**Kick-off: collaborative palletizing robot cell, 20 kg**

A rental firm wants a robot cell that it can place at the end of a packing line for a few weeks and then move to the next customer. Its units are knocked by pallet trucks and set up by people who did not build them. We plan 200 cells a year.

The cell is a six-axis arm, rated 20 kg at the tool face, with its gripper, base, controls and infeed conveyor.

- Goods: closed cartons, 300 mm cubes of up to 16 kg, arriving 800 mm above the floor and up to 200 mm off the line's centre.
- Pallets: two, 1,200 by 1,300 mm and 150 mm high, filled in turn. The pattern is four cartons by five, edge to edge, the row of five along the 1,300 mm side, seven layers high.
- Pace: four cartons a minute.
- Floor: 4 by 5 m at most, with both loaded pallets.
- Moving: the robot station rolls on its own wheels. Everything passes a double door 1.8 m wide. The cell weighs 800 kg at most, without pallets and goods.
- Supply: one 230 V, 16 A socket, 3 kW at most. Many sites have nothing else.
- People walk beside it, and there is no fence. The site may add an area scanner with a two-channel signal. Without that signal, the robot moves no faster than 250 mm/s.
- Pallets are pushed up by hand truck and will hit the cell.
- The tool face follows ISO 9409-1-50-4-M6, so that the firm's other grippers fit.
- Standards: ISO 10218-1, EN 619 and IEC 60204-1.

We have machining, welding, sheet-metal, coating and electrical assembly shops. Outside we can call on foundries, forges, moulders, extruders, circuit-board makers and the usual drive and bearing catalogues.

**Design reasoning**

**Seven layers with one arm**

The stack decides the layout. Its top is at 150 + 7 × 300 = 2,250 mm, and the first layer's top is at 450. I put a pallet on each side of the station and the conveyor behind it. The farthest carton's middle then lies 1,578 mm aside and 770 mm back from the arm's first axis, or 1,756 mm out.

The arm has links of 1,000 and 716 mm and a wrist step of 138 mm, 1,854 in all. With the tool down, the wrist's level axes stand 482 mm above the cups, so they must work between 932 and 2,732 mm. A shoulder fixed midway is 900 mm from both ends, and the cups then reach only 1,618 mm. That is 138 short. A fixed column would need about 120 mm more arm, and its shoulder would stay at 1,832 mm while the station is rolled.

So the column lifts. With 700 mm of travel the shoulder runs from 1,485 to 2,185 mm, and the cups reach 1,780 mm at the first layer and 1,782 at the seventh. That leaves 24 mm, or about 70 mm of height above the far carton's place. It is enough if the far corner goes down first.

**The column**

The lift carries the arm, gripper and carton, 100 kg, and about 62 kg of its own moving parts: 1,590 N. A 750 W servo of 2.4 N m drives a 10 mm lead ball screw through a 3:2 toothed belt, and gives about 1,900 N at up to 250 mm/s. A belt lift would be lighter, but one broken belt drops the arm. Here the toothed belt can break too, so a second brake of 5 N m sits on the screw itself, against 1,590 × 0.010 / 2π = 2.5 N m of load.

The fixed mast is a 150 mm square tube with 8 mm walls. Under the shoulder joint's peak of 1,147 N m it tips by about 0.4 mrad, which is 0.7 mm at full reach. Both guide rails lie on one face, milled after welding, so they are level with each other. Their carriages stand 250 mm apart in height, and that moment puts 2.3 kN on each. The first joint's peak twist of 1,070 N m acts across rails only 90 mm apart, and puts 5.9 kN on each. The moving outer sleeve is screwed to a milled plate on the carriages, so its raw bore has to fit nothing. A fixed shroud covers its lower edge over the whole stroke, with a gap of 4 mm.

**Six joints from three sizes**

I want no cable along the arm, where a carton or strap would catch it. Each joint is therefore a hollow cartridge: frameless motor, strain wave gear, crossed roller bearing, brake and driver board. One power and CAN bus runs through the middle. Geared motors beside the links would be easier to buy, but would put the cables outside.

| Joint | Needed, stretched with 20 kg | Rated / peak |
|---|---|---|
| Shoulder, J2 | 729 N m, estimated | 810 / 1,147 |
| Elbow, J3 | 310 N m, estimated | 280 / 459 |
| Wrist, J4, tool down | 20 × 9.81 × 0.138 = 27 N m, plus the wrist's own weight | 100 / 204 |

The elbow is over its gear's rated torque and under its peak. The next size up adds about 6 kg of joint at 1 m, so 60 N m on the shoulder, which would then be at 789 of 810 before counting a bigger housing. I kept the smaller elbow, at a shorter gear life for loads held at full stretch. Its 280 N m limits the mean over a cycle. On the way back the 16 kg carton is gone, which takes off 16 × 9.81 × 0.854 = 134 N m and leaves 176. The cubic mean of 310 and 176 is ∛((310³ + 176³) / 2) = 260 N m, with the forearm level all the time. That is only 7% under the limit, on estimated weights and without acceleration, so it must be worked out again, and the gear's life with it, with the forearm and wrist weighed and the real cycle.

J1 holds no weight. Its brake gets light springs, 2 N m, so that a stop without power is gentler on the carton. It is harshest with the arm drawn in, and has to be tested there.

**Holding a carton that has no free sides**

The cartons stand edge to edge, so clamping jaws have no room. Six 50 mm suction cups hold from above. At −50 kPa they give 6 × 1,963 mm² × 0.05 N/mm² = 589 N, against 157 N of weight. Peeling in a fast swing is the harder case, so the controller limits sideways acceleration to 2 m/s² with 16 kg. Many sites have no compressed air, so an electric pump rides in the gripper.

**Stopping a carton at the pick place**

The belt runs at 0.3 m/s. Sensors alone could stop it, but a carton that has just covered them has its middle only 68 mm behind the drum's crown. After 0.23 s of overrun it tips off. I weld a 30 mm square tube across the nose instead, its top 40 mm above the belt. A carton against it has its middle 55 mm behind the crown however long the belt runs. A queue driven by the drum's peak of 40 N m pushes with 40 / 0.072 = 560 N, which bends the tube to about 57 MPa of 235.

Two sensors find a carton anywhere across the belt, and a laser sensor measures its offset for the arm. Full-height cheeks close the belt's sides with 4 mm gaps, where EN 619 allows 5. But the roller axles have 1 mm of play at each end and the belt's guide has 0.4, so one side can open to 4 + 1 + 0.4 = 5.4 mm. Shims must take up the axles' play, which leaves 4.4.

**Making 200 a year**

Joint housings, foot and forearm elbow are sand-cast in A356 and then machined. Dies would not pay at 200 to 400 pieces, and milling such hollow tees from solid wastes most of the block. Cored insides ask for even walls, 8 mm on the large joints, with stock at the seats. Casings and flanges are turned from 6061, and the arm tubes from drawn tube. Base, column and conveyor are mostly sawn tube and laser-cut S235, welded and powder-coated. The cabinet and covers are bent sheet. Motors, gears, bearings, screw, rails, rollers and the cabinet's units are bought; the joints' driver boards are made to our own layout.

**Putting it together and moving it**

Joints are built as cartridges on the bench. The column goes up from the inside: screw and its brake, mast with rails and carrier, sleeve, then the shroud in halves. The arm is joined from the foot outward, and the bus is threaded while each link is open. Caps give access to every driver board. Port plugs in the sleeve give access to the grease nipples with the lift up.

Ballast would make the station harder to roll, so all eight feet are screwed to the floor instead. That also keeps station and conveyor in place against each other. Steel tubes on the base stop the pallets, and rubbing rails take knocks on the conveyor.

**Check against the brief**

The model that follows still lacks the pump's battery with its buzzer. It is not to be released until both are in, the roller axles are shimmed, each castor's load is weighed and found within its 300 kg, and the elbow's mean torque is confirmed.

- Cartons and pattern: reach met, 1,782 mm at the seventh layer and 1,780 at the first, against 1,756 needed. Paths round a full stack are to be tested.
- Infeed: met. The belt is 800 mm high. A carton 200 mm off centre lies at most 1,783 mm out, where the arm reaches 1,870 at that height.
- 20 kg: met on peak torque for a load held still; the elbow's mean torque over a cycle, 260 of 280 N m by estimate, is still to be confirmed.
- Four a minute: to be tested. A 3.5 m swing at 2 m/s² takes 2.6 s on a straight path and about 2.9 s on the arm's arc, where the turn itself caps the speed at √(2 × 1.75) = 1.9 m/s. I estimate 10 s for a top-layer cycle. Missed without the scanner's signal, since 3.5 m at 250 mm/s takes 14 s each way. Question to the rental firm: shall we deliver an area scanner with every cell, at extra cost, since the pace depends on it?
- Floor: met, 3.46 by 4.25 m.
- Door: met, 1.52 m over the pallet stops with the arm turned along the base; the conveyor is 1.24 m wide.
- Wheels: about 470 kg on four castors rated 300 kg each. Load met with all four down, at 0.62 × 470 / 2 = 146 kg on each front one, but not yet shown where only three touch. Castors of 150 kg would fail there, as a third is already 157 kg. With the arm turned over the cabinet, the centre of gravity lies about 60 mm from the column's axis toward the cabinet, by the pieces as sized. The rear castors stand 740 mm behind that axis, and their wheels trail by up to 22 mm, so the front pair bears at most (740 + 60 + 22) / 1,336 = 62%. Even if one of the two takes all of that, it is 0.62 × 470 = 291 kg. That is only 3% under, on estimated weights, so the load on each castor must be weighed before release. Rolling by hand is to be tested.
- Mass: about 720 kg by the pieces as sized (arm 80, gripper 4, station 385, conveyor 250). That is under 800, but to be weighed.
- Supply: one 230 V inlet, met. 3 kW is to be tested: the supplies and drives add up to 3.4 kW, so the controller must share out the arm's power.
- No fence: two-channel scanner socket and the 250 mm/s limit for arm and lift are provided; the stopping behaviour, and the force on a person who is struck or clamped, are to be tested.
- Knocks from pallets: to be tested.
- Setting up: to be tried with people who did not build the cell. Question to the rental firm: do all its sites allow screws in a concrete floor?
- Tool face: met, with four M6 on a 50 mm circle, a 31.5 mm recess and a 6 mm dowel hole. ISO 10218-1 and IEC 60204-1: to be assessed. EN 619: side gaps missed, at up to 5.4 mm of 5 until the axles are shimmed; the rest to be assessed.

A further weak spot: holding a carton through a mains failure is missed, as there is no vacuum reservoir. If the mains fail, only the pump's check valve holds the vacuum, and a porous carton soon drops. A battery must keep the pump running and a buzzer sounding, even with the controller dead, until people have cleared and barred the floor below. It stays barred until the carton is down, since arm and lift cannot lower it without mains; the battery's size, its place and how it takes over without the controller have to be worked out, and the hold tested with porous cartons.

design.py (build123d, millimetres) builds the pieces and their assembly, and ends with product, the parts list, where each made piece names the folder of its shop programs. Its other words: bodies: what moves as one, the first standing still; joins: how the copies of a body hold; joints: a tree, each at 0 in the pose drawn; after: joints that move first; holds_by: the pair that keeps a setting, or hand, or load; stops: copies that meet at the end of a range; couples: gears, screws, belts and cables; order: each copy with the way it comes from, and how far; show: about six seconds of the product at work; stands: false if it is held, hung or bolted down; mounted: what a wall, door or bench holds; yearly: how many are made in a year; spec: the ratings, loads, sizes and flows of such a product; drives: what moves each axis; tools: tool points with their payload; unit: two parts of one bought reducer or screw; harnesses: wires and cables with their ends, holds and runs, cut to length. Part 1 of 6:

FILE: design.py
"""Collaborative palletizing cell: a six-axis 20 kg arm with a vacuum gripper on a lifting column, its base and cabinet, and the infeed conveyor."""

import functools
import itertools
import math
from dataclasses import dataclass

from build123d import *


# ---------------------------------------------------------------- axes and pose
MOUNT_Z = 1330  # the foot's face above the floor
SHOULDER_HEIGHT, UPPER_ARM, FOREARM, WRIST_STEP, TOOL_STEP = 215, 1000, 716, 138, 120  # the 20 kg arm's reach of 1854, which the stack's far corner needs
SHOULDER_OFFSET, ELBOW_OFFSET = 228, 160
SWING, RAISE, DROOP = 4.4, 37.9, 27.1  # degrees: J1, the upper arm above level, the forearm below level
LIFT_RANGE = (-60, 640)  # from this height: it sets the shoulder as far above the wrist at the first layer as below it at the seventh

# ---------------------------------------------------------------- threads and fits
PITCH = {3: 0.5, 4: 0.7, 5: 0.8, 6: 1, 8: 1.25, 10: 1.5, 12: 1.75, 16: 2}
CLEARANCE = {3: 3.4, 4: 4.5, 5: 5.5, 6: 6.6, 8: 9, 10: 11, 12: 13.5}
CAP_HEAD = {3: (5.5, 2.5), 4: (7, 3), 5: (8.5, 4), 6: (10, 5), 8: (13, 6), 10: (16, 8), 12: (18, 10)}  # ISO 4762: head, key
BUTTON_HEAD = {3: 5.7, 4: 7.6, 5: 9.5, 6: 10.5}  # ISO 7380
HEXAGON_HEAD = {8: (13, 5.3)}  # ISO 4017: flats, height
SMALL_KEY = {3: 2, 4: 2.5, 5: 3, 6: 4, 8: 5}  # ISO 7380 and ISO 10642
LOCK_NUT, WASHER_M8, WELD_STUD = {3: (5.5, 2.4, 4), 4: (7, 3.2, 5)}, (8.4, 23, 4), (4, 12, 10, 1)  # ISO 10511; DIN 6340; thread, length and flange
SUNK_HEAD, SUNK_BELOW = 2.24, 0.3  # ISO 10642: head in diameters, and how far it lies under the face
SLIP, GLUE_LINE, TIGHT, PRESS, LEAD_IN = 0.06, 0.06, 0.02, 0.03, 0.5
CENTRING = 0.02  # least play of the pilots that centre a gear's cup in its toothed ring; they are finish-cut and gauged to H6 and g5
# Every screw of the arm, the gripper and the lift is set with a sealing thread locker

# ---------------------------------------------------------------- joints
SEAM, BAND = 2, 1.5  # gap between two links; thickness of the band over the link screws
STRETCH, SPONGE_SQUEEZE = 1.04, 0.3  # of a band and of a cap's gasket in their places
SPRING_GAP = 0.7  # for the wave washer of 0.5: the cam's thrust moves the rotor shaft 0.2 at most
CUP_RECESS, PILOT, CAP_SPIGOT, CAP_TOP, BOARD_T = 2, 3, 10, 2, 1.6
COIL_GROOVE, ROTOR_RIM, ROTOR_HUB = 3, 0.12, (2.5, 5)  # depth for the end turns, in casing and rear flange; magnets and yoke, in diameters; the hub's wall and web
CAP_DISH = (0.75, 0.5)  # the sunk middle of a cap's face: its share of the diameter, and its depth
MOTOR_RING, OUTPUT_RING, RING_GAP = (36, 50), 34, 1.5  # encoder rings, and their distance from the driver
MOTOR_RIM = (55, 2)  # it carries the motor ring's outer track: diameter, thickness
MOTOR_TRACKS, OUTPUT_TRACKS = (64, 1.28, 3.6), (32, 1.5, 4)  # nonius rings for iC-MU and iC-MU150: the outer track's pole pairs and pole width, and the step to the inner track
MOTOR_READER, OUTPUT_READER = (round(pairs * pole / math.pi - step / 2, 1) for pairs, pole, step in (MOTOR_TRACKS, OUTPUT_TRACKS))  # radii midway between the two tracks
RING_LIP, RING_NOSE = (0.8, 0.2), (1, 0.5)  # the large output ring's lip carries the inner track over the tube's end: thickness, gap; its nose lengthens its pilot: wall, length
HUB_SCREW, RING_THREAD = (3, 8), (0.5, 2, 3)  # the motor ring's set screw; pitch and length of the output ring's thread, and of the neck that bears it
TUBE_BUSH, SEAL_SECTION, CARTRIDGE_DOWEL = (3, 10, 0.22), (7, 4), (3, 8, 2.5)  # over the tube, length, play; over the bore, width; diameter, length, what stands out
KEY_PIN, KEYWAY = (5, 10, 3.5, 4), (5.03, 7, 2)  # diameter, length, what stands out, distance from the seam; width, depth, corner
BUS_ANGLE, MOTOR_ANGLE, BRAKE_ANGLE = 0, 180, 270  # where wires pass the driver's edge, from the branch


@dataclass(frozen=True)
class Driver:
    """A round driver board: its notches are (angle, radius of the floor, width)."""

    name: str
    d: float
    circle: float
    bore: float
    notches: tuple
    bus: tuple  # the nets on its bus sockets, from pin 1 on


@dataclass(frozen=True)
class Brake:
    """A spring-applied brake that stands at the height foot, on a shaft with two flats."""

    d: float
    length: float
    screws: tuple
    foot: float
    shaft: float
    flats: float

    top = property(lambda b: b.foot + b.length)


@dataclass(frozen=True)
class Size:
    """One size of joint. Heights run from the housing's output face toward the cap; a screw ring is (circle, count, thread, length)."""

    gear: int
    ratio: int
    d: float
    wall: float
    out: float  # output face to the branch's axis
    back: float  # branch's axis to the cap's face
    cap: float
    gasket: float
    spigot: tuple  # output flange: diameter, length in the next link
    dish: tuple  # its recess: diameter, web
    link_screws: tuple  # radial: count, thread, length, distance from the seam
    bearing: tuple  # crossed roller: outside, raceway, width, pilot
    bearing_screws: tuple
    flange_screws: tuple
    cup: tuple  # outside, wall, length, boss, boss's thickness
    cup_screws: tuple
    ring: tuple  # toothed ring: outside, width
    ring_screws: tuple
    casing: tuple  # gear chamber outside, motor sleeve outside, flange, bulkhead
    motor: tuple  # outside, bore, length, end turns
    ball: tuple  # ball bearing: bore, outside, width
    shaft: tuple  # bore, rotor seat
    tube: tuple  # cable tube: bore, outside
    rear_screws: tuple
    lead_hole: tuple  # radius, diameter
    brake: tuple  # outside, length
    brake_screws: tuple
    driver: Driver

    bearing_top = property(lambda s: SEAM + s.bearing[2])
    seat = property(lambda s: s.bearing_top + s.casing[2])
    cup_foot = property(lambda s: s.bearing_top - CUP_RECESS)
    ring_top = property(lambda s: s.cup_foot + s.cup[2] + 1)
    ring_foot = property(lambda s: s.ring_top - s.ring[1])
    bulkhead_top = property(lambda s: s.ring_top + s.casing[3])
    stator_foot = property(lambda s: s.bulkhead_top - COIL_GROOVE + 1)
    stator_top = property(lambda s: s.stator_foot + s.motor[2])
    stack = property(lambda s: (s.stator_foot + s.motor[3], s.stator_top - s.motor[3]))
    coil_room = property(lambda s: (s.motor[1] + 1, s.motor[0] - 3))
    rear_foot = property(lambda s: s.stator_top + 1 - COIL_GROOVE)
    casing_top = property(lambda s: s.rear_foot + PILOT)
    rear_top = property(lambda s: s.rear_foot + s.ball[2] + 2.5)
    brake_top = property(lambda s: s.rear_top + s.brake[1])
    shaft_top = property(lambda s: s.brake_top + 5)
    board_foot = property(lambda s: s.brake_top + 12)
    encoder_top = property(lambda s: s.board_foot - RING_GAP)
    length = property(lambda s: s.out + s.back)
    mouth = property(lambda s: s.length - s.cap - s.gasket)
    mouth_d = property(lambda s: s.d - 2 * s.wall + 3)
    gasket_cut = property(lambda s: round(s.gasket / (1 - SPONGE_SQUEEZE)))
    collar_top = property(lambda s: s.seat + 3 * s.bearing_screws[2] + 6)
    neck = property(lambda s: s.d - 2 * BAND)
    journal = property(lambda s: s.ball[0] + TIGHT / 2)
    shaft_end = property(lambda s: s.ball[0] - 2)
    shaft_flats = property(lambda s: s.ball[0] - 4)
    dish_floor = property(lambda s: SEAM - s.dish[1])
    tube_neck = property(lambda s: s.tube[1] - 1)
    tube_top = property(lambda s: s.encoder_top - (sum(RING_LIP) if s is LARGE else 0))
    tube_shoulder = property(lambda s: s.tube_top - RING_THREAD[2])
    holding_brake = property(lambda s: Brake(*s.brake, s.brake_screws, s.rear_top, s.shaft_end, s.shaft_flats))


LARGE_DRIVER = Driver("Large driver", 120, 102, 16, ((BUS_ANGLE, 48, 18), (MOTOR_ANGLE, 34, 16), (BRAKE_ANGLE, 44, 8)),
                      ("+48V", "+48V", "+48V", "CANH", "GND", "GND", "GND", "CANL"))
MEDIUM_DRIVER = Driver("Medium driver", 120, 102, 14, LARGE_DRIVER.notches, ("+48V", "+48V", "CANH", "GND", "GND", "CANL"))
SMALL_DRIVER = Driver("Small driver", 94, 77, 12, ((BUS_ANGLE, 36, 12), (MOTOR_ANGLE, 29, 10), (BRAKE_ANGLE, 36, 8)), ("+48V", "GND", "CANH", "CANL"))
TOOL_PINS = ("+24V", "GND", "PUMP", "VALVE", "VACUUM", "A", "B", "+48V")
LARGE = Size(45, 120, d=190, wall=8, out=112, back=122, cap=14, gasket=7, spigot=(172, 16), dish=(130, 11), link_screws=(12, 6, 20, 8),
             bearing=(182, 140, 24, 80), bearing_screws=(171, 16, 5, 35), flange_screws=(112, 12, 8, 30),
             cup=(114, 0.9, 58, 72, 8), cup_screws=(54, 8, 12, 25), ring=(155, 19), ring_screws=(140, 16, 8, 30),
             casing=(160, 148, 5, 15), motor=(128, 90, 48, 5), ball=(35, 55, 10), shaft=(26, 41), tube=(20, 24),
             rear_screws=(138, 4, 4, 16), lead_hole=(54, 14), brake=(90, 21), brake_screws=(80, 3, 4, 25), driver=LARGE_DRIVER)
MEDIUM = Size(32, 120, d=144, wall=6, out=80, back=104, cap=13, gasket=5, spigot=(128, 14), dish=(95, 9), link_screws=(10, 5, 16, 7),
              bearing=(136, 104, 18, 60), bearing_screws=(127, 16, 4, 25), flange_screws=(82, 10, 6, 20),
              cup=(82, 0.7, 44, 54, 8), cup_screws=(40, 8, 8, 20), ring=(110, 14), ring_screws=(100, 16, 5, 25),
              casing=(116, 110, 4, 12), motor=(94, 72, 37, 4), ball=(30, 42, 7), shaft=(21, 33), tube=(16, 19),
              rear_screws=(102, 4, 3, 12), lead_hole=(40, 10), brake=(70, 16), brake_screws=(62, 3, 3, 20), driver=MEDIUM_DRIVER)
SMALL = Size(25, 100, d=112, wall=5, out=64, back=84, cap=12, gasket=5, spigot=(98, 13), dish=(72, 7), link_screws=(8, 4, 12, 6),
             bearing=(105, 78, 13, 44), bearing_screws=(98, 12, 3, 20), flange_screws=(60, 8, 5, 16),
             cup=(63, 0.6, 37, 40, 5), cup_screws=(30, 8, 6, 12), ring=(85, 10), ring_screws=(75, 16, 4, 16),
             casing=(90, 84, 3, 11), motor=(70, 50, 30, 4), ball=(25, 37, 7), shaft=(17, 28), tube=(12, 15),
             rear_screws=(77, 4, 3, 12), lead_hole=(30.5, 7), brake=(54, 11), brake_screws=(46, 3, 3, 12), driver=SMALL_DRIVER)
SHOULDER_RATIO = 160  # J2 holds the arm's weight, and takes the slower gear of its size
SWING_BRAKE = 2  # N m: J1 holds no weight, and its brake has light springs, so that a stop without power leaves the carton on the cups
HEAT_BRIDGE, BRIDGE_SCREWS, BRIDGE_NOTCH = (60, 27, 47, 59), (20, 4, 35), (24, 44, 5)  # width, and from the axis its tip and its leg's two faces; from the middle, thread, length; width, from the axis, depth
BRIDGE_RELIEF = MOTOR_RIM[0] + 3  # through the tips of bridge and pad, which pass the motor ring's rim as they go in
GAP_PAD = (2, 1.5)  # thickness as cut, and as the board presses it


@dataclass(frozen=True)
class Tube:
    """A link's tube, and the spigots that its ends take."""

    d: float
    wall: float
    spigot: tuple  # diameter, length
    screws: tuple  # count, thread, length, distance from the end
    band: float  # width
    bundle: float  # the bus that runs through it


@dataclass(frozen=True)
class Tee:
    """A joint's housing: its branch takes another joint's output flange, or carries a tube."""

    size: Size
    branch_d: float
    face: float  # from the joint's axis
    blend: float
    mate: Size | Tube

    end = property(lambda t: t.face + (t.mate.spigot[1] if isinstance(t.mate, Tube) else 0))
    throat = property(lambda t: t.mate.spigot[0] - (20 if isinstance(t.mate, Tube) else 8))


UPPER_TUBE = Tube(135, 12, (121, 40), (12, 6, 16, 11), 22, 7.5)
FORE_TUBE = Tube(108, 6, (98, 30), (10, 4, 12, 8), 16, 5)
TUBE_BAND, COLLAR_D, COLLAR_GROOVE = 1, 146, 3
BASE_TEE = Tee(LARGE, LARGE.neck, SHOULDER_OFFSET - LARGE.out - SEAM, 3, LARGE)
SHOULDER_TEE = Tee(LARGE, 154, 106, 9, UPPER_TUBE)
ELBOW_TEE = Tee(MEDIUM, UPPER_TUBE.d, 84, 8, UPPER_TUBE)
FOREARM_TEE = Tee(SMALL, FORE_TUBE.d, 66, 6, FORE_TUBE)
WRIST_TEE = Tee(SMALL, SMALL.neck, WRIST_STEP - SMALL.out - SEAM, 4, SMALL)
BEND_RISE, BEND_RUN, BEND_WALL, BEND_FULLNESS = ELBOW_OFFSET - MEDIUM.out - SEAM, 95, 8, 2.8  # the forearm's cast elbow
UPPER_TUBE_LENGTH = UPPER_ARM - SHOULDER_TEE.face - ELBOW_TEE.face
FORE_TUBE_LENGTH = FOREARM - BEND_RUN - FOREARM_TEE.face
FOOT_D, FOOT_H, FOOT_FLARE, FOOT_BORE = 240, SHOULDER_HEIGHT - LARGE.out - SEAM, (26, 78), 180
FOOT_BOLTS, FOOT_LUG, FOOT_POCKET, DOWEL = (212, 6, 10, 35), 18, 20, (8, 20)
DOWEL_ANGLE, DOWEL_SLOT = 60, (11, DOWEL[0] + 0.05, 12)  # one dowel centres the foot, the other clocks it in a radial slot: length, width, depth
SOCKET_ANGLE, SOCKET_PAD, SOCKET_Z, SOCKET_THREAD, SOCKET_OUT = 240, 102, 36, (20, 1.5), 22  # the arm's M23 socket
PLUG_REACH, PLUG_DROP = 44, 34  # its angled plug

# ---------------------------------------------------------------- tool flange (ISO 9409-1-50-4-M6) and gripper; z = 0 is the tool face
TOOL_H, TOOL_D, TOOL_ROOM, TOOL_FLOOR = TOOL_STEP - SMALL.out - SEAM, 100, 88, 16
ISO_BOSS, ISO_RECESS, ISO_SCREWS, ISO_DOWEL = (63, 6), (31.5, 6), (50, 4, 6, 14), (6, 10)
TOOL_SOCKET_Z, TOOL_SOCKET_PAD, TOOL_SOCKET_OUT, TOOL_PLUG = 28, 49, 8, (17, 22)
TOOL_BOARD_D, TOOL_BOARD_CIRCLE, BOARD_POST = 66, 56, 5
EXTENSION_D, EXTENSION_WALL, EXTENSION_H, END_FLANGE, END_SPIGOT, END_WEB, END_BORE, END_SCREW_Z = 114, 2, 190, 5, 20, 5, 99, 17
END_SCALLOPS = (6, 16, 3)  # in the flange's rim: count, diameter, depth
BOX_X, BOX_Y, BOX_CORNER, LID_T, LID_CHAMFER, SKIRT_T = 238, 176, 6, 10, 5, 1
POST_H, POST_AT, CUP_PLATE_T = 80, (103, 72), 10
CUP_PITCH, CUP_D, CUP_H, CUP_THREAD = (70, 84), 50, 72, 10
PLENUM, GASKET_SEAT, GASKET_T, COVER, COVER_T = (12, 3), (20, 0.8), 1, (186, 130), 4
PUMP, PUMP_AT, PUMP_PORT_Z = (128, 50, 76), (-16, -27), 56
PUMP_HEAD, PUMP_FOOT = 40, (24, 2.5)  # length of each head; width and thickness of the foot
PUMP_PORT = Vector((PUMP[0] - PUMP_HEAD) / 2, PUMP[1] / 2 + 10, PUMP_PORT_Z)
FITTING_AT, VALVE_AT, SWITCH_AT, GRIPPER_BOARD_AT, GRIPPER_BOARD = (PUMP_AT[0] + PUMP_PORT.X, CUP_PITCH[1] / 2), (70, -8), (70, 30), (-24, 23), (76, 40)
CAMERA, CAMERA_Z, CAMERA_SCREWS, CAMERA_LEAD_Z, TOOL_LEAD_Z = (22, 46, 72), -83, (9, -62), -96, -52
LID_Z = -EXTENSION_H - LID_T
CUP_PLATE_Z = LID_Z - POST_H - CUP_PLATE_T
COVER_TOP = CUP_PLATE_Z + CUP_PLATE_T + COVER_T

# ---------------------------------------------------------------- base
DECK_X, DECK_Y, DECK_Z, DECK_T = 1000, (-480, 970), 100, 10
DECK_WINDOW = (300, 210, 30)  # under the column plate, which bridges it: width, length, corners
FRAME_TUBE, CROSS_TUBES = (50, 70, 3), (-455, -190, 320, 945)
LEG, LEG_X, LEG_FRONT, CASTOR_IN = (108, 330, 15), 406, -636, 40
REAR_CASTOR, CASTOR_PAD, WHEEL_D, CASTOR_TRAIL = (360, 740), 134, 75, 22
CASTOR_PLATE, CASTOR_HOLES, CASTOR_HUB = (80, 3), 64, 35
FEET, FOOT_BLOCK, FOOT_PAD = ((410, -402), (410, 620)), (40, 45), (76, 8)
FOOT_BLOCK_Z = DECK_Z - DECK_T - FOOT_BLOCK[1]
ANCHOR, ANCHOR_IN, ANCHOR_WAY = (10, 80), 75, 32  # each foot's floor screw, how far inboard it stands, and the hole in the deck for drill and socket
STOP_TUBE, STOP_X, STOP_Y = (120, 40, 3), (300, 760), 890
SENSOR_Y, SENSOR_Z, SENSOR_LEAD = -362, 55, (125, -390)  # each sensor faces its pallet's front block
CONVEYOR_LEAD, CABLE_WAY, CABLE_WAY_D = (70, -400), (165, 42), 20  # where the conveyor's cables leave the cabinet; x and z of their way through the cross tubes

# ---------------------------------------------------------------- lift
COLUMN_PLATE, COLUMN_PLATE_Y, COLUMN_BOLTS = (450, 20), (-140, 270), ((200, -115), (200, 104), (22, 245))
PLATE_TOP = DECK_Z + COLUMN_PLATE[1]
SLEEVE, SLEEVE_Z, TOP_PLATE = (240, 5), 215, (256, 20)
SLEEVE_TOP = MOUNT_Z - TOP_PLATE[1]
SHROUD, SHROUD_TOP = (252, 2), 880  # the sleeve's lower edge never leaves it, and its gap of 4 takes no finger
SHROUD_STRAP = (40, 3, (120, 430, 740))  # over each of its two seams: width, thickness, the screws' heights
MAST, MAST_TOP, MAST_FLANGE, MAST_BOLTS = (150, 8), 1230, (247.8, 15), ((94, 84), (94, 28))
MAST_Z = PLATE_TOP + MAST_FLANGE[1]
RAIL, RAIL_Z, RAIL_GAUGE, RAIL_SEAT, RAIL_HOLES = (23, 22, 1060), 163, 90, 1, (20, 60, 18)  # HGR25, both on the mast's milled rear face; they run on past both ends of the range by more than the buffers give
CARRIAGE, CARRIAGE_Z, CARRIAGE_HOLES = (48, 40, 84), (278, 528), 35  # HGH25CA
LIFT_STOP, LIFT_STOP_SCREWS = (35, 35, 80), (12, 8, 50)  # between the rails; its two screws: from the middle, thread, length
CARRIER, CARRIER_SCREWS, BUFFER, BUFFER_AT = (210, 346, 19), (90, (30, 90, 150)), (30, 35), (88, 95)
CARRIER_Z, RAIL_Y = sum(CARRIAGE_Z) / 2, SLEEVE[0] / 2 - SLEEVE[1] - CARRIER[2] - CARRIAGE[1]
MAST_Y = RAIL_Y + RAIL_SEAT - MAST[0] / 2
NIPPLE_AT, GREASE_PORT = (33, 48), 22  # a carriage's grease nipple from its rail's foot and from its middle; the holes for the grease gun
SCREW_D, SCREW_LEAD, SCREW_TOP, NUT_TOP, NUT_FLANGE, NUT_SCREWS = 25, 10, 1010, 355, (74, 12), (60, 4, 6, 20)
SUPPORT, SUPPORT_HOLES, PUSH_TUBE, PUSH_FLANGE_T, PUSH_PLUG = (68, 15, 57, 50), 70, (36, 4), 10, (10, 20)
SCREW_JOURNAL, SCREW_GUIDE = 20, (27.5, 15)
SCREW_BRAKE, BRAKE_LEAD = Brake(84, 18, (76, 3, 4, 20), 58, SCREW_D, 22), (0, -68)
PULLEY_TEETH, BELT_PITCH, BELT_W, PULLEY_Z, PULLEY_WASHER = (36, 24), 5, 15, 75, (6.6, 22, 2)  # HTD 5M
MOTOR_REACH, MOTOR_BEARING, LIFT_MOTOR, LIFT_MOTOR_CIRCLE = 232.3, 57, (80, 205), 90
MOTOR_AT = Vector(MOTOR_REACH, 0).rotate(Axis.Z, MOTOR_BEARING)
MOTOR_PLATE, MOTOR_PLATE_BOLTS, BELT_TAKE_UP = (171, 134, 15), ((72, 250), (206, 250), (206, 156)), 4
JACK_LUG, JACK_AT = (30, 10, 20), (140, 281)
MOTOR_Z = DECK_Z + MOTOR_PLATE[2]
DUCT, DUCT_Z = (50, 50, 2), (1045, 1274)  # with the lift down, its floor stays 100 above the shroud's rim: ISO 13854's gap for a hand
DUCT_SPACER, DUCT_SPACER_Z = (30, 10, 200), 1050  # it holds the cable clear of the shroud
DUCT_AT = Vector(SOCKET_PAD + SOCKET_OUT + PLUG_REACH, 0).rotate(Axis.Z, SOCKET_ANGLE)
DUCT_Y = -(SLEEVE[0] + DUCT[1]) / 2 - DUCT_SPACER[1]

# ---------------------------------------------------------------- cabinet
CABINET_X, CABINET_Y, CABINET_TOP, SHEET, END_SHEET, RETURN = 360, (-715, -280), 1070, 2, 3, 25
DOOR_FLANGE, DOOR_GAP, PIVOT_BUSH = 17, 4, (12, 30)
WALL_Z = (DECK_Z + END_SHEET, CABINET_TOP - END_SHEET)
JAMB_Y = CABINET_Y[0] + DOOR_FLANGE + DOOR_GAP
PIVOT = (CABINET_X / 2 - SHEET - PIVOT_BUSH[0] / 2, CABINET_Y[0] + SHEET + PIVOT_BUSH[0] / 2)
LOCK_X, LOCK_Z = -138, (398, 760)
DOOR_BUFFER, DOOR_BUFFER_X, DOOR_BUFFER_Z, CAM_RAMP = (15, 20), -166, (250, 580, 910), (7, 2)  # the locks squeeze each buffer by 1
BUTTON_X, BUTTON_Y = 103, -668
VENT, VENT_CUT, VENT_HOLES, VENT_AT = 150, 124, 136, (-486, 580)
LIGHT_AT, LIGHT_OUT, LIGHT_D, LIGHT_HEIGHTS, LIGHT_HOLES = (-367, 982), 50, 52, (96, 176, 368, 386), 64
LIGHT_DOUBLER, LIGHT_LEAD_D, OUTLET_AT = (130, 140, 4), 14, (-520, 930)
PENDANT, PENDANT_EDGE, PENDANT_TILT, VESA = (316, 238, 32), (-612, 1096), 46, 75
STAND_W, STAND_T, STAND_FOOT, STAND_LEAF, PENDANT_LEAD = 110, 5, 78, 112, (76, -400)
CABINET_BOLTS, ARM_SOCKET_AT, INLET_AT, ISOLATOR_AT = ((144, -422), (144, -345)), (100, 620), (-560, 200), (-560, 420)
SCANNER_SOCKET_AT = (-420, 800)  # in the left wall, for the area scanner that the site's risk assessment places
BACKPLATE, BACKPLATE_Z, SPACER, SPACER_AT = (300, 4), (144, 1040), 25, ((138, 165), (138, 1025))
BACK_Y = CABINET_Y[1] - 2 * SHEET
PANEL_Y = BACK_Y - SPACER - BACKPLATE[1]
DIN_RAIL_Z = (146, 470)  # EN 60715, 35 x 7.5
# Gear on the rail and on the backplate: width, height, depth, and the heights of their middles
RAIL_GEAR = {"Safety relay": (98, 22.5, 114, (170,)), "Breaker": (84, 36, 72, (200,)), "Conveyor relay": (76, 12.5, 92, (225,)), "Terminal block": (60, 36, 56, (250,)), "Tool fuse": (62, 8, 50, (276,)),
             "Supply 24 V": (110, 40, 115, (305,)), "Arm breaker": (84, 18, 72, (336,)), "Contactor": (84, 45, 96, (370, 435)), "Brake chopper": (84, 18, 60, (402.5,))}
PLATE_GEAR = {"Lift drive": (50, 150, 170, (565,)), "Supply 48 V": (64, 160, 280, (750,)), "Controller": (46, 160, 245, (940,))}

# ---------------------------------------------------------------- conveyor, pallets and cartons
CONVEYOR_X, CONVEYOR_Y, CONVEYOR_W, CONVEYOR_H, CONVEYOR_FLANGE = 320, (1560, 3480), 880, 510, 40
CONVEYOR_RAIL, RAIL_OVERHANG, RUB_RAIL, RUB_RAIL_Z = (100, 60, 2), 25, (20, 20, 2), 410
BELT_TOP, SLAT_W, SLAT_T, SLAT_PITCH, ROLLER_D, ROLLER_PITCH, ROLLERS, FIRST_ROLLER = 800, 730, 7, 97.5, 130, 195, 10, 1650
NIP_GAP, CHEEK_T, CHEEK_TOP, CHEEK_NOSE = 4, 4, BELT_TOP - 3, 80  # between the belt's edge and each cheek; EN 619 allows 5
CHEEK_X, ROLLER_FACE = SLAT_W / 2 + NIP_GAP, SLAT_W
AXLE_D, AXLE_FLATS, AXLE_END, AXLE_PLAY = 20, 14, 10, 1  # the play is at each end
BELT_GUIDE, GUIDE_PLAY = (13, 8, 6), 0.4  # the V-guide under the belt, which tracks it in the rollers' grooves: root, tip, height
SIDE_FOOT, END_FOOT = 25, 10  # the panels' edges above the floor: a spanner reaches the levelling feet under the sides
ROLLER_Z = BELT_TOP - SLAT_T - ROLLER_D / 2
END_STOP, END_STOP_Y, END_STOP_RISE = (30, 30, 2), 1555, 40  # the tube across the belt's nose; the face that a carton meets; its top above the belt
HORN_W, HORN_ROOT, HORN_VENT = 50, 10, 5  # each cheek's horn, which carries that tube: width, radius at its root, the hole that vents the tube
PORTAL, PORTAL_OPENING, STRIPS, CURTAIN_SCREWS = (1240, 1515, 3), (980, 1300), 16, 450
PORTAL_SILL, PORTAL_TUBE, PORTAL_POST_X, PORTAL_POST_H = 120, (40, 40, 2), 550, 1460
TAIL_TAKE_UP, JACK_SCREW, JACK_NUT, JACK_OUT = 15, (8, 70), (13, 6.8), 14  # each way; thread, length; flats, height; the screw from the cheek's face
TAKE_UP_BLOCK, TAKE_UP_BEHIND, TAKE_UP_SCREWS = (50, 20, 25), 42, 17  # its sizes, its middle behind the tail axle, its screws from the slot's middle
CONVEYOR_FRONT = CONVEYOR_Y[0] + RAIL_OVERHANG
M12_SOCKET, SOCKET_PITCH, SOCKETS_Z = (16, 1.5, 10, 16), 36, 30  # thread, pitch, its length, what stands out
FLOOR_DUCT, FLOOR_DUCT_GAP, DUCT_TAB = (90, 60), 15, (40, 3, 25)  # the tab: height, thickness, its studs from the middle
STOP_BOX, STOP_BOX_Y, STOP_LEAD = (60, 68, 50), 1940, (220, 30)  # on the conveyor's left rail; its cable's hole in the cheek
DRUM_LEAD, OFFSET_LEAD = (90, 30), (170, 30)  # holes in that cheek for the drum motor's and the offset sensor's leads
CARTON, HAND_HOLE, PATTERN, STACK_X, STACK_FRONT, LAYERS = 300, (190, 42, 70), (4, 5), 1128, -580, (7, 3)
PALLET, INFEED_CARTONS = (1200, 1300, 150), ((235, 2540), (232, 3210))
STACK_Y = STACK_FRONT + PATTERN[1] * CARTON / 2

UP, DOWN = Vector(0, 0, 1), Vector(0, 0, -1)
ABOVE, BELOW = (Align.CENTER, Align.CENTER, Align.MIN), (Align.CENTER, Align.CENTER, Align.MAX)


# ================================================================ features
def half_section(*corners, on=Plane.XZ):
    """Half the section of a turned shape. A corner is (diameter, z), (diameter, z, chamfer) or (diameter, z, -radius)."""
    with BuildSketch(on) as section:
        with BuildLine():
            Polyline([(corner[0] / 2, corner[1]) for corner in corners], close=True)
        make_face()
        for d, z, size in (corner for corner in corners if len(corner) == 3):
            vertex = section.vertices().sort_by_distance((d / 2, z, 0))[0]
            if size > 0:
                chamfer(vertex, size)
            else:
                fillet(vertex, -size)
    return section.sketch


def ring_section(bore, outside, foot, top):
    return half_section((bore, foot), (outside, foot), (outside, top), (bore, top))


def bent_section(path, thickness):
    """The section of a bent sheet. path: its outer corners, turning left; the inner radius is one thickness."""
    points = [Vector(*p) for p in path]
    normals = [UP.cross((b - a).normalized()) for a, b in zip(points, points[1:])]
    inner = [p + (m + n) * (thickness / (1 + m.dot(n))) for p, m, n in zip(points, normals[:1] + normals, normals + normals[-1:])]
    with BuildSketch() as section:
        with BuildLine():
            FilletPolyline(points, radius=2 * thickness)
            FilletPolyline(inner, radius=thickness)
            Line(points[0], inner[0])
            Line(points[-1], inner[-1])
        make_face()
    return section.sketch


def polar(radius, angle, z=0):
    return Vector(radius, 0, z).rotate(Axis.Z, angle)


def circle_of(d, count, z=0, start=None):
    """Points evenly spaced on a circle, half a step off the x axis unless start says otherwise."""
    return [polar(d / 2, (180 / count if start is None else start) + k * 360 / count, z) for k in range(count)]


def both_sides(points, z=0):
    return [Vector(side * x, y, z) for x, y in points for side in (-1, 1)]


def four(x, y, z=0):
    return both_sides([(x, -y), (x, y)], z)


def inward(point):
    return Vector(-point.X, -point.Y, 0).normalized()


@dataclass(frozen=True, eq=False)
class Drilling:
    """A hole from at along a direction: drilled to d and depth, then tapped, reamed, countersunk or counterbored."""

    at: Vector
    along: Vector
    d: float
    depth: float
    tap: float = 0
    tap_depth: float = 0
    pitch: float = 0
    sink: float = 0
    counterbore: tuple = ()
    ream: bool = False

    def moved(self, place):
        at = (place * Pos(self.at)).position
        return Drilling(**{**vars(self), "at": at, "along": (place * Pos(self.at + self.along)).position - at})

    def seat(self, lift=0):
        """Where a screw's head bears, lift above the mouth."""
        below = self.counterbore[1] if self.counterbore else SUNK_BELOW if self.sink else 0
        return Plane(self.at + self.along * (below - lift), z_dir=-self.along).location


def tapped(points, along, m, depth, through=False, pitch=0):
    pitch = pitch or PITCH[m]
    return [Drilling(Vector(p), Vector(along or inward(p)), round(m - pitch, 1), depth if through else depth + 3 * pitch, m, depth, pitch) for p in points]


def plain(points, along, d, depth, **more):
    return [Drilling(Vector(p), Vector(along or inward(p)), d, depth, **more) for p in points]


def passing(points, along, m, depth, sunk=False, counterbore=0):
    return plain(points, along, CLEARANCE[m], depth, sink=round(SUNK_HEAD * m + 2 * SUNK_BELOW, 2) if sunk else 0, counterbore=(CAP_HEAD[m][0] + 0.5, counterbore) if counterbore else ())


def drill(*patterns):
    """Cuts patterns of like holes from the part being built."""
    for holes in patterns:
        first = holes[0]
        with Locations(*[Plane(hole.at, z_dir=-hole.along) for hole in holes]):
            if first.sink:
                with Locations((0, 0, 1)):
                    Cone(first.d / 4, first.sink / 2 + 1, first.sink / 2 + 1 - first.d / 4, rotation=(0, 0, 45), align=BELOW, mode=Mode.SUBTRACT)
            if first.tap_depth < first.depth:
                Cylinder(first.d / 2, first.depth, align=BELOW, mode=Mode.SUBTRACT)
            if first.tap:
                Cylinder(first.tap / 2, first.tap_depth, align=BELOW, mode=Mode.SUBTRACT)
            if first.counterbore:
                Cylinder(first.counterbore[0] / 2, first.counterbore[1], align=BELOW, mode=Mode.SUBTRACT)


def seats(holes, lift=0):
    return [hole.seat(lift) for hole in holes]


# ================================================================ standard parts
def key_socket(key, top, depth):
    with BuildSketch(Plane.XY.offset(top)) as hexagon:
        RegularPolygon(key / 2, 6, major_radius=False)
    extrude(hexagon.sketch, -depth, mode=Mode.SUBTRACT)


@functools.cache
def make_cap_screw(m, length):
    head, key = CAP_HEAD[m]
    with BuildPart() as screw:
        revolve(half_section((0, -length), (m, -length, min(0.12 * m, 0.6)), (m, 0), (head, 0), (head, m, m / 10), (0, m)))
        key_socket(key, m, 0.55 * m)
    return screw.part


@functools.cache
def make_sunk_screw(m, length):
    with BuildPart() as screw:
        revolve(half_section((0, -length), (m, -length, m / 10), (m, -(SUNK_HEAD - 1) * m / 2), (SUNK_HEAD * m, 0), (0, 0)))
        key_socket(SMALL_KEY[m], 0, 0.44 * m)
    return screw.part


@functools.cache
def make_button_screw(m, length):
    head = BUTTON_HEAD[m]
    with BuildPart() as screw:
        revolve(half_section((0, -length), (m, -length, m / 10), (m, 0), (head, 0), (head, 0.55 * m, -0.45 * m), (0, 0.55 * m)))
        key_socket(SMALL_KEY[m], 0.55 * m, 0.33 * m)
    return screw.part


def make_hexagon_screw(m, length):
    flats, height = HEXAGON_HEAD[m]
    with BuildPart() as screw:
        revolve(half_section((0, -length), (m, -length, 0.6), (m, 0), (0, 0)))
        with BuildSketch():
            RegularPolygon(flats / 2, 6, major_radius=False)
        extrude(amount=height)
    return screw.part


def make_set_screw(m, length):
    with BuildPart() as screw:
        revolve(half_section((0, -length), (m, -length, 0.12 * m), (m, 0), (0, 0)))
        key_socket(m / 2, 0, 0.55 * m)
    return screw.part


def make_nut(m, flats, height):
    with BuildPart() as nut:
        with BuildSketch():
            RegularPolygon(flats / 2, 6, major_radius=False)
            Circle(m / 2, mode=Mode.SUBTRACT)
        extrude(amount=height)
    return nut.part


def make_lock_nut(m):
    flats, hexagon, height = LOCK_NUT[m]
    body = make_nut(m, flats, hexagon)
    with BuildPart() as nut:
        add(body)
        revolve(half_section((m, hexagon), (0.95 * flats, hexagon), (0.8 * flats, height), (m, height)))
    return nut.part


def make_weld_stud():
    m, length, flange, thick = WELD_STUD
    with BuildPart() as stud:
        revolve(half_section((0, -thick), (flange, -thick), (flange, 0), (m, 0), (m, length, LEAD_IN), (0, length)))
    return stud.part


def make_dowel(d, length):
    with BuildPart() as dowel:
        revolve(half_section((0, 0), (d, 0, LEAD_IN), (d, length, LEAD_IN), (0, length)))
    return dowel.part


def make_standoff(height):
    """M3, a stud of 5 below and a thread in its top."""
    with BuildPart() as post:
        with BuildSketch():
            RegularPolygon(2.5, 6, major_radius=False)
        extrude(amount=height)
        Cylinder(1.5, 5, align=BELOW)
        with Locations((0, 0, height)):
            Cylinder(1.5, 4, align=BELOW, mode=Mode.SUBTRACT)
    return post.part


def make_ring(bore, outside, foot, top):
    """Bands, gaskets, gap rings, springs and the rings of ball bearings."""
    with BuildPart() as ring:
        revolve(ring_section(bore, outside, foot, top))
    return ring.part


def make_grommet(bore, hole, wall):
    """A rubber bush that grips the wires; its groove takes a wall from z = 0 up."""
    with BuildPart() as grommet:
        revolve(half_section((bore, -1), (hole + 0.4, -1), (hole + 1.6, -0.3), (hole + 1.6, 0), (hole, 0), (hole, wall), (hole + 3, wall), (hole + 3, wall + 1.5, -1), (bore, wall + 1.5)))
    return grommet.part


def make_box_tube(w, h, wall, length):
    with BuildPart() as tube:
        with BuildSketch():
            RectangleRounded(w, h, 2 * wall)
            RectangleRounded(w - 2 * wall, h - 2 * wall, wall, mode=Mode.SUBTRACT)
        extrude(amount=length)
    return tube.part


# ================================================================ the arm's links
ABOUT_X = Plane((0, 0, 0), x_dir=(0, 0, 1), z_dir=(0, 1, 0))  # for half sections that turn about X
FLIP, HALF_TURN = Rot(180, 0, 0), Rot(0, 0, 180)


def socket_section(s):
    """The bore that takes a joint's output flange; its mouth is z = 0 and it goes down."""
    d, depth = s.spigot
    return half_section((0, 0), (0, -depth), (d, -depth), (d, -LEAD_IN), (d + 2 * LEAD_IN, 0))


def socket_holes(s, place):
    count, m, _, down = s.link_screws
    return [hole.moved(place) for hole in passing(circle_of(s.neck, count, -down), None, m, (s.neck - s.spigot[0]) / 2 + 1, sunk=True)]


def spigot_holes(tube, place):
    count, m, _, along = tube.screws
    return [hole.moved(place) for hole in tapped(circle_of(tube.spigot[0], count, along), None, m, 12, through=True)]


def key_pin_hole(spigot, place, z):
    return [hole.moved(place) for hole in plain([Vector(spigot / 2, 0, z)], None, KEY_PIN[0] - PRESS, KEY_PIN[1] - KEY_PIN[2], ream=True)]


def cut_keyway(bore, mouth):
    """The notch that clocks a link on the key pin, on the +x side of its mouth; the band covers it."""
    with BuildSketch(Plane(mouth * Plane.YZ.offset(bore / 2 - 1).location)) as notch:
        RectangleRounded(KEYWAY[0], 2 * KEYWAY[1], KEYWAY[2])
    extrude(notch.sketch, KEY_PIN[1], mode=Mode.SUBTRACT)


def branch_face(tee):
    """The branch's face: z points out of it, x toward the cap."""
    return Plane((tee.face, 0, tee.size.out), x_dir=(0, 0, 1), z_dir=(1, 0, 0)).location


def tee_skin(tee, stock=0):
    """The housing's outside: barrel, branch and the blend between them."""
    s = tee.size
    with BuildPart() as skin:
        with Locations((0, 0, -stock)):
            Cylinder(s.d / 2, s.mouth + 2 * stock, align=ABOVE, rotation=(0, 0, 180))
        with Locations(branch_face(tee) * Pos(0, 0, stock)):
            Cylinder(tee.branch_d / 2, tee.face + stock, align=BELOW)
        fillet([edge for edge in skin.edges() if edge.geom_type not in (GeomType.LINE, GeomType.CIRCLE)], tee.blend)
    return skin.part


def tee_room(tee, past=1):
    """The cored inside: a collar for the bearing's screws, the room round the motor, the way through the branch."""
    s = tee.size
    collar, room, wide = s.casing[0] - 3, s.d - 2 * s.wall, max(tee.branch_d - 20, tee.throat + 4)
    step = tee.face if isinstance(tee.mate, Tube) else tee.face - tee.mate.spigot[1] - 2
    with BuildPart() as core:
        revolve(Pos(0, 0, s.out) * half_section((0, 0), (wide, 0), (wide, step - 14), (tee.throat, step - 2), (tee.throat, tee.end + past), (0, tee.end + past), on=ABOUT_X),
                Axis((0, 0, s.out), (1, 0, 0)))
        Cylinder(s.d / 2 - 1, s.collar_top, align=ABOVE, mode=Mode.SUBTRACT)
        revolve(half_section((0, -past), (s.bearing[0] - 5, -past), (s.bearing[0] - 5, s.seat - 2.5, -2), (collar, s.seat - 2.5), (collar, s.collar_top - 2),
                             (room, s.collar_top + 6), (room, s.mouth + past), (0, s.mouth + past), on=Plane.XZ.rotated((0, 0, 180))))
    return core.part


def collar_holes(s):
    circle, count, m, length = s.bearing_screws
    return tapped(circle_of(circle, count, s.seat), UP, m, length - (s.seat - SEAM - m - 0.5) + 1)


def collar_dowel_hole(s):
    d, length, out = CARTRIDGE_DOWEL
    return plain([polar(s.bearing_screws[0] / 2, 180, s.seat)], UP, d - TIGHT, length - out, ream=True)


def cap_holes(s):
    return passing(circle_of(s.d, 3, s.mouth - CAP_SPIGOT / 2), None, 3, s.wall, sunk=True)


def branch_holes(tee):
    return (spigot_holes if isinstance(tee.mate, Tube) else socket_holes)(tee.mate, branch_face(tee))


def spigot_pin_hole(tube, place):
    return key_pin_hole(tube.spigot[0], place, KEY_PIN[3])


def spigot_section(tube):
    d, length = tube.spigot
    return half_section((0, 0), (d - SLIP, 0), (d - SLIP, length, LEAD_IN), (0, length))


def make_housing(tee):
    s, branch_axis = tee.size, Axis((0, 0, tee.size.out), (1, 0, 0))
    skin, room = tee_skin(tee), tee_room(tee)
    with BuildPart() as housing:
        add(skin)
        if isinstance(tee.mate, Tube):
            revolve(branch_face(tee) * spigot_section(tee.mate), branch_axis)
            drill(spigot_pin_hole(tee.mate, branch_face(tee)))
        else:
            revolve(branch_face(tee) * socket_section(tee.mate), branch_axis, mode=Mode.SUBTRACT)
            cut_keyway(tee.mate.spigot[0], branch_face(tee))
        add(room, mode=Mode.SUBTRACT)
        seat, collar, deep = s.bearing[0], s.casing[0] + 1, s.mouth - CAP_SPIGOT - 1
        revolve(half_section((0, 0), (seat + 2 * LEAD_IN, 0), (seat, LEAD_IN), (seat, s.seat), (collar, s.seat), (collar, s.collar_top + 5), (0, s.collar_top + 5)), mode=Mode.SUBTRACT)
        revolve(half_section((0, deep), (s.mouth_d, deep), (s.mouth_d, s.mouth - LEAD_IN), (s.mouth_d + 2 * LEAD_IN, s.mouth), (0, s.mouth)), mode=Mode.SUBTRACT)
        drill(collar_holes(s), collar_dowel_hole(s), cap_holes(s), branch_holes(tee))
    return housing.part


BEND_SOCKET = Pos(0, 0, BEND_RISE)
BEND_SPIGOT = Plane((BEND_RUN, 0, 0), x_dir=(0, 0, 1), z_dir=(1, 0, 0)).location
BEND_PIVOT = Vector(BEND_RUN - 10, 0, BEND_RISE - 18)


def bend_body(first_d, last_d):
    """The quarter turn from the elbow joint to the forearm: ellipses that fan out about a pivot inside the bend, fuller outside than a torus."""
    with BuildPart() as body:
        for k in range(9):
            cos, sin = abs(math.cos(k * math.pi / 16)), math.sin(k * math.pi / 16)
            full = (cos**BEND_FULLNESS + sin**BEND_FULLNESS) ** (-1 / BEND_FULLNESS)
            inner = BEND_PIVOT - Vector((BEND_PIVOT.X - first_d / 2) * cos, 0, (BEND_PIVOT.Z - last_d / 2) * sin)
            outer = BEND_PIVOT - Vector((BEND_PIVOT.X + first_d / 2) * cos, 0, (BEND_PIVOT.Z + last_d / 2) * sin) * full
            width = first_d * cos**2 + last_d * sin**2
            with BuildSketch(Plane((inner + outer) / 2, x_dir=inner - outer, z_dir=Vector(0, 1, 0).cross(inner - outer))):
                if 0 < k < 8:
                    Ellipse((inner - outer).length / 2, width / 2)
                else:
                    Circle(width / 2)
        loft()
    return body.part


def bend_room(past=1):
    socket, throat, end = MEDIUM.spigot[0] - 8, FORE_TUBE.spigot[0] - 20, BEND_RUN + FORE_TUBE.spigot[1] + past
    body = bend_body(MEDIUM.neck - 2 * BEND_WALL, FORE_TUBE.d - 2 * BEND_WALL)
    with BuildPart() as core:
        add(body)
        revolve(ring_section(0, socket, BEND_PIVOT.Z - 1, BEND_RISE + past))
        revolve(half_section((0, BEND_PIVOT.X - 1), (throat + 10, BEND_PIVOT.X - 1), (throat, BEND_RUN - 2), (throat, end), (0, end), on=ABOUT_X), Axis.X)
    return core.part


def bend_skin(stock=0):
    body = bend_body(MEDIUM.neck, FORE_TUBE.d)
    with BuildPart() as skin:
        add(body)
        revolve(ring_section(0, MEDIUM.neck, BEND_PIVOT.Z, BEND_RISE + stock))
        revolve(BEND_SPIGOT * ring_section(0, FORE_TUBE.d, BEND_PIVOT.X - BEND_RUN, stock), Axis.X)
    return skin.part


def make_forearm_elbow():
    skin, room = bend_skin(), bend_room()
    with BuildPart() as elbow:
        add(skin)
        revolve(BEND_SPIGOT * spigot_section(FORE_TUBE), Axis.X)
        add(room, mode=Mode.SUBTRACT)
        revolve(BEND_SOCKET * socket_section(MEDIUM), mode=Mode.SUBTRACT)
        cut_keyway(MEDIUM.spigot[0], BEND_SOCKET * HALF_TURN)
        drill(socket_holes(MEDIUM, BEND_SOCKET), spigot_holes(FORE_TUBE, BEND_SPIGOT), spigot_pin_hole(FORE_TUBE, BEND_SPIGOT))
    return elbow.part


def tube_holes(tube, length):
    count, m, _, along = tube.screws
    return passing([p for z in (along, length - along) for p in circle_of(tube.d - 2 * TUBE_BAND, count, z)], None, m, tube.wall, sunk=True)


def make_link_tube(tube, length):
    bore, seat, deep, groove = tube.d - 2 * tube.wall, tube.spigot[0], tube.spigot[1] + 2, tube.d - 2 * TUBE_BAND
    end = [(bore, deep), (seat, deep), (seat, 0, LEAD_IN), (groove, 0), (groove, tube.band), (tube.d, tube.band)]
    with BuildPart() as link:
        revolve(half_section(*end, *[(d, length - z, *edge) for d, z, *edge in reversed(end)]))
        for mouth in (HALF_TURN * FLIP, Pos(0, 0, length)):
            cut_keyway(seat, mouth)
        drill(tube_holes(tube, length))
    return link.part


GUIDE_T, GUIDE_GRIP, GUIDE_SLIT = 12, 2, 2

def make_cable_guide(tube):
    """A slit foam disc that holds the bus on the tube's axis. It is put round the bus at the tube's open end and pushed in; it holds by its squeeze, and pulls out again."""
    d = tube.d - 2 * tube.wall + GUIDE_GRIP
    with BuildPart() as guide:
        with BuildSketch():
            Circle(d / 2)
            Circle(tube.bundle / 2, mode=Mode.SUBTRACT)
            Rectangle(d, GUIDE_SLIT, align=(Align.MIN, Align.CENTER), mode=Mode.SUBTRACT)
        extrude(amount=GUIDE_T)
    return guide.part


FOOT_BOLT_HOLES = passing(circle_of(*FOOT_BOLTS[:2], FOOT_LUG), DOWN, FOOT_BOLTS[2], FOOT_LUG)
FOOT_DOWEL_POINTS = circle_of(FOOT_BOLTS[0], 2, 0, DOWEL_ANGLE)
FOOT_DOWEL_HOLE = plain(FOOT_DOWEL_POINTS[:1], UP, *DOWEL_SLOT[1:], ream=True)
FOOT_SOCKET_HOLE = tapped([(SOCKET_PAD, 0, SOCKET_Z)], (-1, 0, 0), SOCKET_THREAD[0], 20, through=True, pitch=SOCKET_THREAD[1])
SOCKET_PAD_D = 42  # room for a socket spanner of 27, which is 38 across


def make_foot():
    throat, floor = LARGE.spigot[0] - 10, FOOT_H - LARGE.spigot[1]
    with BuildPart() as foot:
        revolve(half_section((FOOT_BORE, 0, 1), (FOOT_D, 0, 1), (FOOT_D, FOOT_FLARE[0], -50), (LARGE.neck, FOOT_FLARE[1], -30), (LARGE.neck, FOOT_H),
                             (LARGE.spigot[0], FOOT_H, LEAD_IN), (LARGE.spigot[0], floor), (throat, floor), (throat, floor - 8), (FOOT_BORE, floor - 30)))
        with BuildSketch(Plane.XY.offset(FOOT_LUG)):
            with PolarLocations(FOOT_BOLTS[0] / 2 + FOOT_POCKET / 2, FOOT_BOLTS[1], 30):
                SlotCenterToCenter(FOOT_POCKET, FOOT_POCKET)
        extrude(amount=FOOT_H, mode=Mode.SUBTRACT)
        with Locations(FOOT_SOCKET_HOLE[0].seat()):
            Cylinder(SOCKET_PAD_D / 2, FOOT_D / 2, align=ABOVE, mode=Mode.SUBTRACT)
        cut_keyway(LARGE.spigot[0], Pos(0, 0, FOOT_H))
        with BuildSketch():
            with Locations(FOOT_DOWEL_POINTS[1]):
                SlotOverall(*DOWEL_SLOT[:2], rotation=DOWEL_ANGLE)
        extrude(amount=DOWEL_SLOT[2], mode=Mode.SUBTRACT)
        drill(FOOT_BOLT_HOLES, FOOT_DOWEL_HOLE, FOOT_SOCKET_HOLE, socket_holes(LARGE, Pos(0, 0, FOOT_H)))
    return foot.part


def cap_threads(s):
    return tapped(circle_of(s.mouth_d, 3, s.mouth - CAP_SPIGOT / 2), None, 3, 5, through=True)


def make_cap(s):
    spigot, rim, dish, floor = s.mouth_d - 0.2, s.mouth + s.gasket, CAP_DISH[0] * s.d, s.length - CAP_DISH[1]
    with BuildPart() as cap:
        revolve(half_section((dish, s.length), (dish, floor), (0, floor), (0, s.length - CAP_TOP), (s.mouth_d - 8, s.length - CAP_TOP, -2), (s.mouth_d - 8, s.mouth - CAP_SPIGOT, LEAD_IN),
                             (spigot, s.mouth - CAP_SPIGOT, LEAD_IN), (spigot, rim), (s.d, rim), (s.d, s.length, -s.wall)))
        drill(cap_threads(s))
    return cap.part


def make_cap_gasket(s):
    """Closed-cell silicone sponge, which a hand squeezes; drawn as cut."""
    return make_ring(s.mouth_d, s.d - 0.4, 0, s.gasket_cut)


def make_joint_band(s):
    """Drawn as it sits, stretched over the link."""
    return make_ring(s.neck - 0.2, s.d, 1 - s.spigot[1], 0)


def make_tube_band(tube, outside):
    return make_ring(tube.d - 2 * TUBE_BAND, outside, 0, tube.band)


def make_shoulder_collar():
    blank, foot = make_tube_band(UPPER_TUBE, COLLAR_D), (UPPER_TUBE.band - COLLAR_GROOVE) / 2
    with BuildPart() as collar:
        add(blank)
        revolve(ring_section(COLLAR_D - 2 * COLLAR_GROOVE, COLLAR_D, foot, foot + COLLAR_GROOVE), mode=Mode.SUBTRACT)
    return collar.part


def make_gap_ring(s):
    return make_ring(s.spigot[0] + 0.4, s.d - 1, 0, SEAM - 0.5)


# ================================================================ inside a joint
def flange_holes(s):
    circle, count, m, _ = s.flange_screws
    return passing(circle_of(circle, count, s.dish_floor), UP, m, s.dish[1])


def flange_threads(s):
    count, m, length, down = s.link_screws
    return tapped(circle_of(s.spigot[0], count, -SEAM - down), None, m, length - (s.neck - s.spigot[0]) / 2 + 2)


def flange_pin_hole(s):
    return key_pin_hole(s.spigot[0], Pos(), -SEAM - KEY_PIN[3])


def make_output_flange(s):
    d, end, pilot = s.spigot[0] - SLIP, -SEAM - s.spigot[1], s.bearing[3] - SLIP
    with BuildPart() as flange:
        revolve(half_section((s.tube[0], s.dish_floor, LEAD_IN), (s.dish[0], s.dish_floor), (s.dish[0], end, LEAD_IN), (d, end, LEAD_IN), (d, SEAM - 1, LEAD_IN),
                             (s.bearing[1] - 4, SEAM - 1), (s.bearing[1] - 4, SEAM), (pilot, SEAM), (pilot, SEAM + PILOT - 0.5, LEAD_IN),
                             (s.tube[1] - PRESS, SEAM + PILOT - 0.5, LEAD_IN), (s.tube[1] - PRESS, s.dish_floor + 2), (s.tube[0], s.dish_floor + 2)))
        drill(flange_holes(s), flange_threads(s), flange_pin_hole(s))
    return flange.part


def make_cable_tube(s, stock=0):
    """Ground where seal and bush run on it; the output's encoder ring screws onto its neck. stock: what is left for grinding."""
    bore, d = s.tube[0], s.tube[1] + stock
    with BuildPart() as tube:
        revolve(half_section((bore, s.dish_floor + 2), (d, s.dish_floor + 2, LEAD_IN + stock / 2), (d, s.tube_shoulder, 0.2 + stock / 2), (s.tube_neck, s.tube_shoulder),
                             (s.tube_neck, s.tube_top, 0.3), (bore, s.tube_top)))
    return tube.part


def make_tube_bush(s):
    """It steadies the cable tube's far end when the wires pull it aside. Pressed in and 60 K warm it has 0.17 of play, more than the pilots of tube and shaft add up to, so it runs without load."""
    over, length, play = TUBE_BUSH
    bore, d, foot = s.tube[1] + play, s.tube[1] + over + 2 * TIGHT, s.shaft_top - length
    with BuildPart() as bush:
        revolve(half_section((bore, foot, LEAD_IN), (d, foot, LEAD_IN), (d, s.shaft_top), (bore, s.shaft_top)))
    return bush.part


def make_cable_bush(s, bore):
    """A split rubber plug that grips the wires where they leave the output flange."""
    with BuildPart() as bush:
        revolve(half_section((bore, s.dish_floor - 1.5), (s.tube[0] + 5, s.dish_floor - 1.5), (s.tube[0] + 5, s.dish_floor), (s.tube[0] + 0.6, s.dish_floor),
                             (s.tube[0] + 0.6, s.dish_floor + 2), (bore, s.dish_floor + 2)))
    return bush.part


def outer_race_holes(s):
    circle, count, m, _ = s.bearing_screws
    return passing(circle_of(circle, count, SEAM), UP, m, s.bearing[2], counterbore=m + 0.5)


def make_outer_race(s):
    d, race, width, _ = s.bearing
    middle = SEAM + width / 2
    with BuildPart() as ring:
        revolve(half_section((race + 0.1, SEAM), (d - CENTRING, SEAM, LEAD_IN), (d - CENTRING, s.bearing_top, LEAD_IN), (race + 0.1, s.bearing_top),
                             (race + 0.1, middle + width / 4), (race + 0.1 + width / 2, middle), (race + 0.1, middle - width / 4)))
        drill(outer_race_holes(s))
    return ring.part


def inner_race_threads(s):
    return [tapped(circle_of(*s.flange_screws[:2], SEAM), UP, s.flange_screws[2], s.bearing[2], through=True),
            tapped(circle_of(*s.cup_screws[:2], s.cup_foot), DOWN, s.cup_screws[2], s.cup_foot - SEAM - PILOT, through=True)]


def make_inner_race(s):
    _, race, width, pilot = s.bearing
    middle, bore = SEAM + width / 2, s.tube[1] + 4
    with BuildPart() as ring:
        revolve(half_section((bore, SEAM + PILOT), (pilot, SEAM + PILOT), (pilot, SEAM, LEAD_IN), (race, SEAM), (race, middle - width / 4), (race + width / 2, middle),
                             (race, middle + width / 4), (race, s.bearing_top), (s.cup[3], s.bearing_top, LEAD_IN), (s.cup[3], s.cup_foot), (bore, s.cup_foot)))
        drill(*inner_race_threads(s))
    return ring.part


def cup_holes(s):
    return passing(circle_of(*s.cup_screws[:2], s.cup_foot + s.cup[4]), DOWN, s.cup_screws[2], s.cup[4])


def make_flexspline(s):
    d, wall, length, boss, thick = s.cup
    foot, bore, web = s.cup_foot, s.tube[1] + 4, s.bearing_top + 1
    with BuildPart() as cup:
        revolve(half_section((bore, foot), (boss - CENTRING, foot, LEAD_IN), (boss - CENTRING, web), (d, web, -2), (d, foot + length), (d - 2 * wall, foot + length),
                             (d - 2 * wall, web + wall, wall - 2), (boss, web + wall), (boss, foot + thick), (bore, foot + thick)))
        drill(cup_holes(s))
    return cup.part


def ring_holes(s):
    return passing(circle_of(*s.ring_screws[:2], s.ring_foot), UP, s.ring_screws[2], s.ring[1])


def make_circular_spline(s):
    d, bore = s.ring[0] - CENTRING, s.cup[0] + 0.2
    with BuildPart() as ring:
        revolve(half_section((bore, s.ring_foot, LEAD_IN), (d, s.ring_foot), (d, s.ring_top, LEAD_IN), (bore, s.ring_top)))
        drill(ring_holes(s))
    return ring.part


def flatted_bore(d, flats):
    """For a shaft with two flats."""
    with BuildSketch() as section:
        Circle(d / 2)
        Rectangle(flats + 0.1, 2 * d, mode=Mode.INTERSECT)
    return section.sketch


def tube_seal_foot(s):
    return s.ring_foot - 1.5 - SEAL_SECTION[1]


def make_wave_generator(s):
    """The cam with its thin ball bearing. Its hub takes the seal that keeps the grease out of the hollow shaft."""
    d, foot, top = s.cup[0] - 2 * s.cup[1] - 0.2, s.ring_foot, s.ring_top - 1
    hub, seat, nose, lip = s.shaft_end + 7, s.tube[1] + SEAL_SECTION[0], tube_seal_foot(s) - LEAD_IN, tube_seal_foot(s) + SEAL_SECTION[1]
    with BuildPart() as cam:
        revolve(half_section((s.shaft[0], lip), (seat, lip), (seat, nose, LEAD_IN), (hub, nose, LEAD_IN), (hub, foot), (d, foot, LEAD_IN), (d, top, LEAD_IN), (s.shaft[0], top)))
        for z in (foot, top - 1):
            revolve(ring_section(0.8 * d, 0.94 * d, z, z + 1), mode=Mode.SUBTRACT)
        extrude(Pos(0, 0, lip + 1) * flatted_bore(s.shaft_end - 2 * TIGHT, s.shaft_flats), s.length, mode=Mode.SUBTRACT)
    return cam.part


def casing_holes(s):
    """Through the flange and for the toothed ring, both from the output end; for the rear flange."""
    return [passing(circle_of(*s.bearing_screws[:2], s.bearing_top), UP, s.bearing_screws[2], s.casing[2]),
            tapped(circle_of(*s.ring_screws[:2], s.ring_top), UP, s.ring_screws[2], s.ring_screws[3] - s.ring[1] + 2),
            tapped(circle_of(*s.rear_screws[:2], s.casing_top, 22.5), DOWN, s.rear_screws[2], s.rear_screws[3] - (s.rear_top - s.casing_top) + 1.5)]


def casing_dowel_hole(s):
    """The dowel only clocks the cartridge; the rim centres it."""
    return plain([polar(s.bearing_screws[0] / 2, 180, s.bearing_top)], UP, CARTRIDGE_DOWEL[0] + 0.2, s.casing[2])


def casing_section(s):
    chamber, sleeve, _, _ = s.casing
    flange, seal, shoulder, stator = s.bearing[0] - CENTRING, s.ball[0] + SEAL_SECTION[0], s.bulkhead_top - s.ball[2], s.motor[0]
    step = s.ring_top + s.ring_screws[3] - s.ring[1] + 7 if sleeve - s.ring_screws[0] < 2 * s.ring_screws[2] else s.ring_top + 4
    return half_section((s.ring[0], s.bearing_top, LEAD_IN), (flange, s.bearing_top), (flange, s.seat, LEAD_IN), (chamber, s.seat), (chamber, step), (sleeve, step + 4),
                        (sleeve, s.casing_top, LEAD_IN), (stator, s.casing_top, LEAD_IN), (stator, s.stack[0]), (s.coil_room[1], s.stack[0]), (s.coil_room[1], s.bulkhead_top),
                        (s.ball[1], s.bulkhead_top, LEAD_IN), (s.ball[1], shoulder), (seal, shoulder), (seal, s.ring_top, LEAD_IN), (s.ring[0], s.ring_top))


def make_motor_casing(s):
    with BuildPart() as casing:
        revolve(casing_section(s))
        revolve(ring_section(*s.coil_room, s.bulkhead_top - COIL_GROOVE, s.bulkhead_top), mode=Mode.SUBTRACT)
        drill(*casing_holes(s), casing_dowel_hole(s))
    return casing.part


def make_stator(s):
    """Eighteen wound teeth. Their end turns lie in grooves round the two ball bearings, so the stack fills the room between these."""
    d, bore, _, _ = s.motor
    with BuildPart() as stator:
        revolve(ring_section(bore, d - GLUE_LINE, *s.stack))
        with BuildSketch(Plane.XY.offset(s.stator_foot)):
            with PolarLocations((d + bore - 3) / 4, 18):
                Rectangle((d - bore - 9) / 2, bore * 0.15)
        extrude(amount=s.motor[2])
    return stator.part
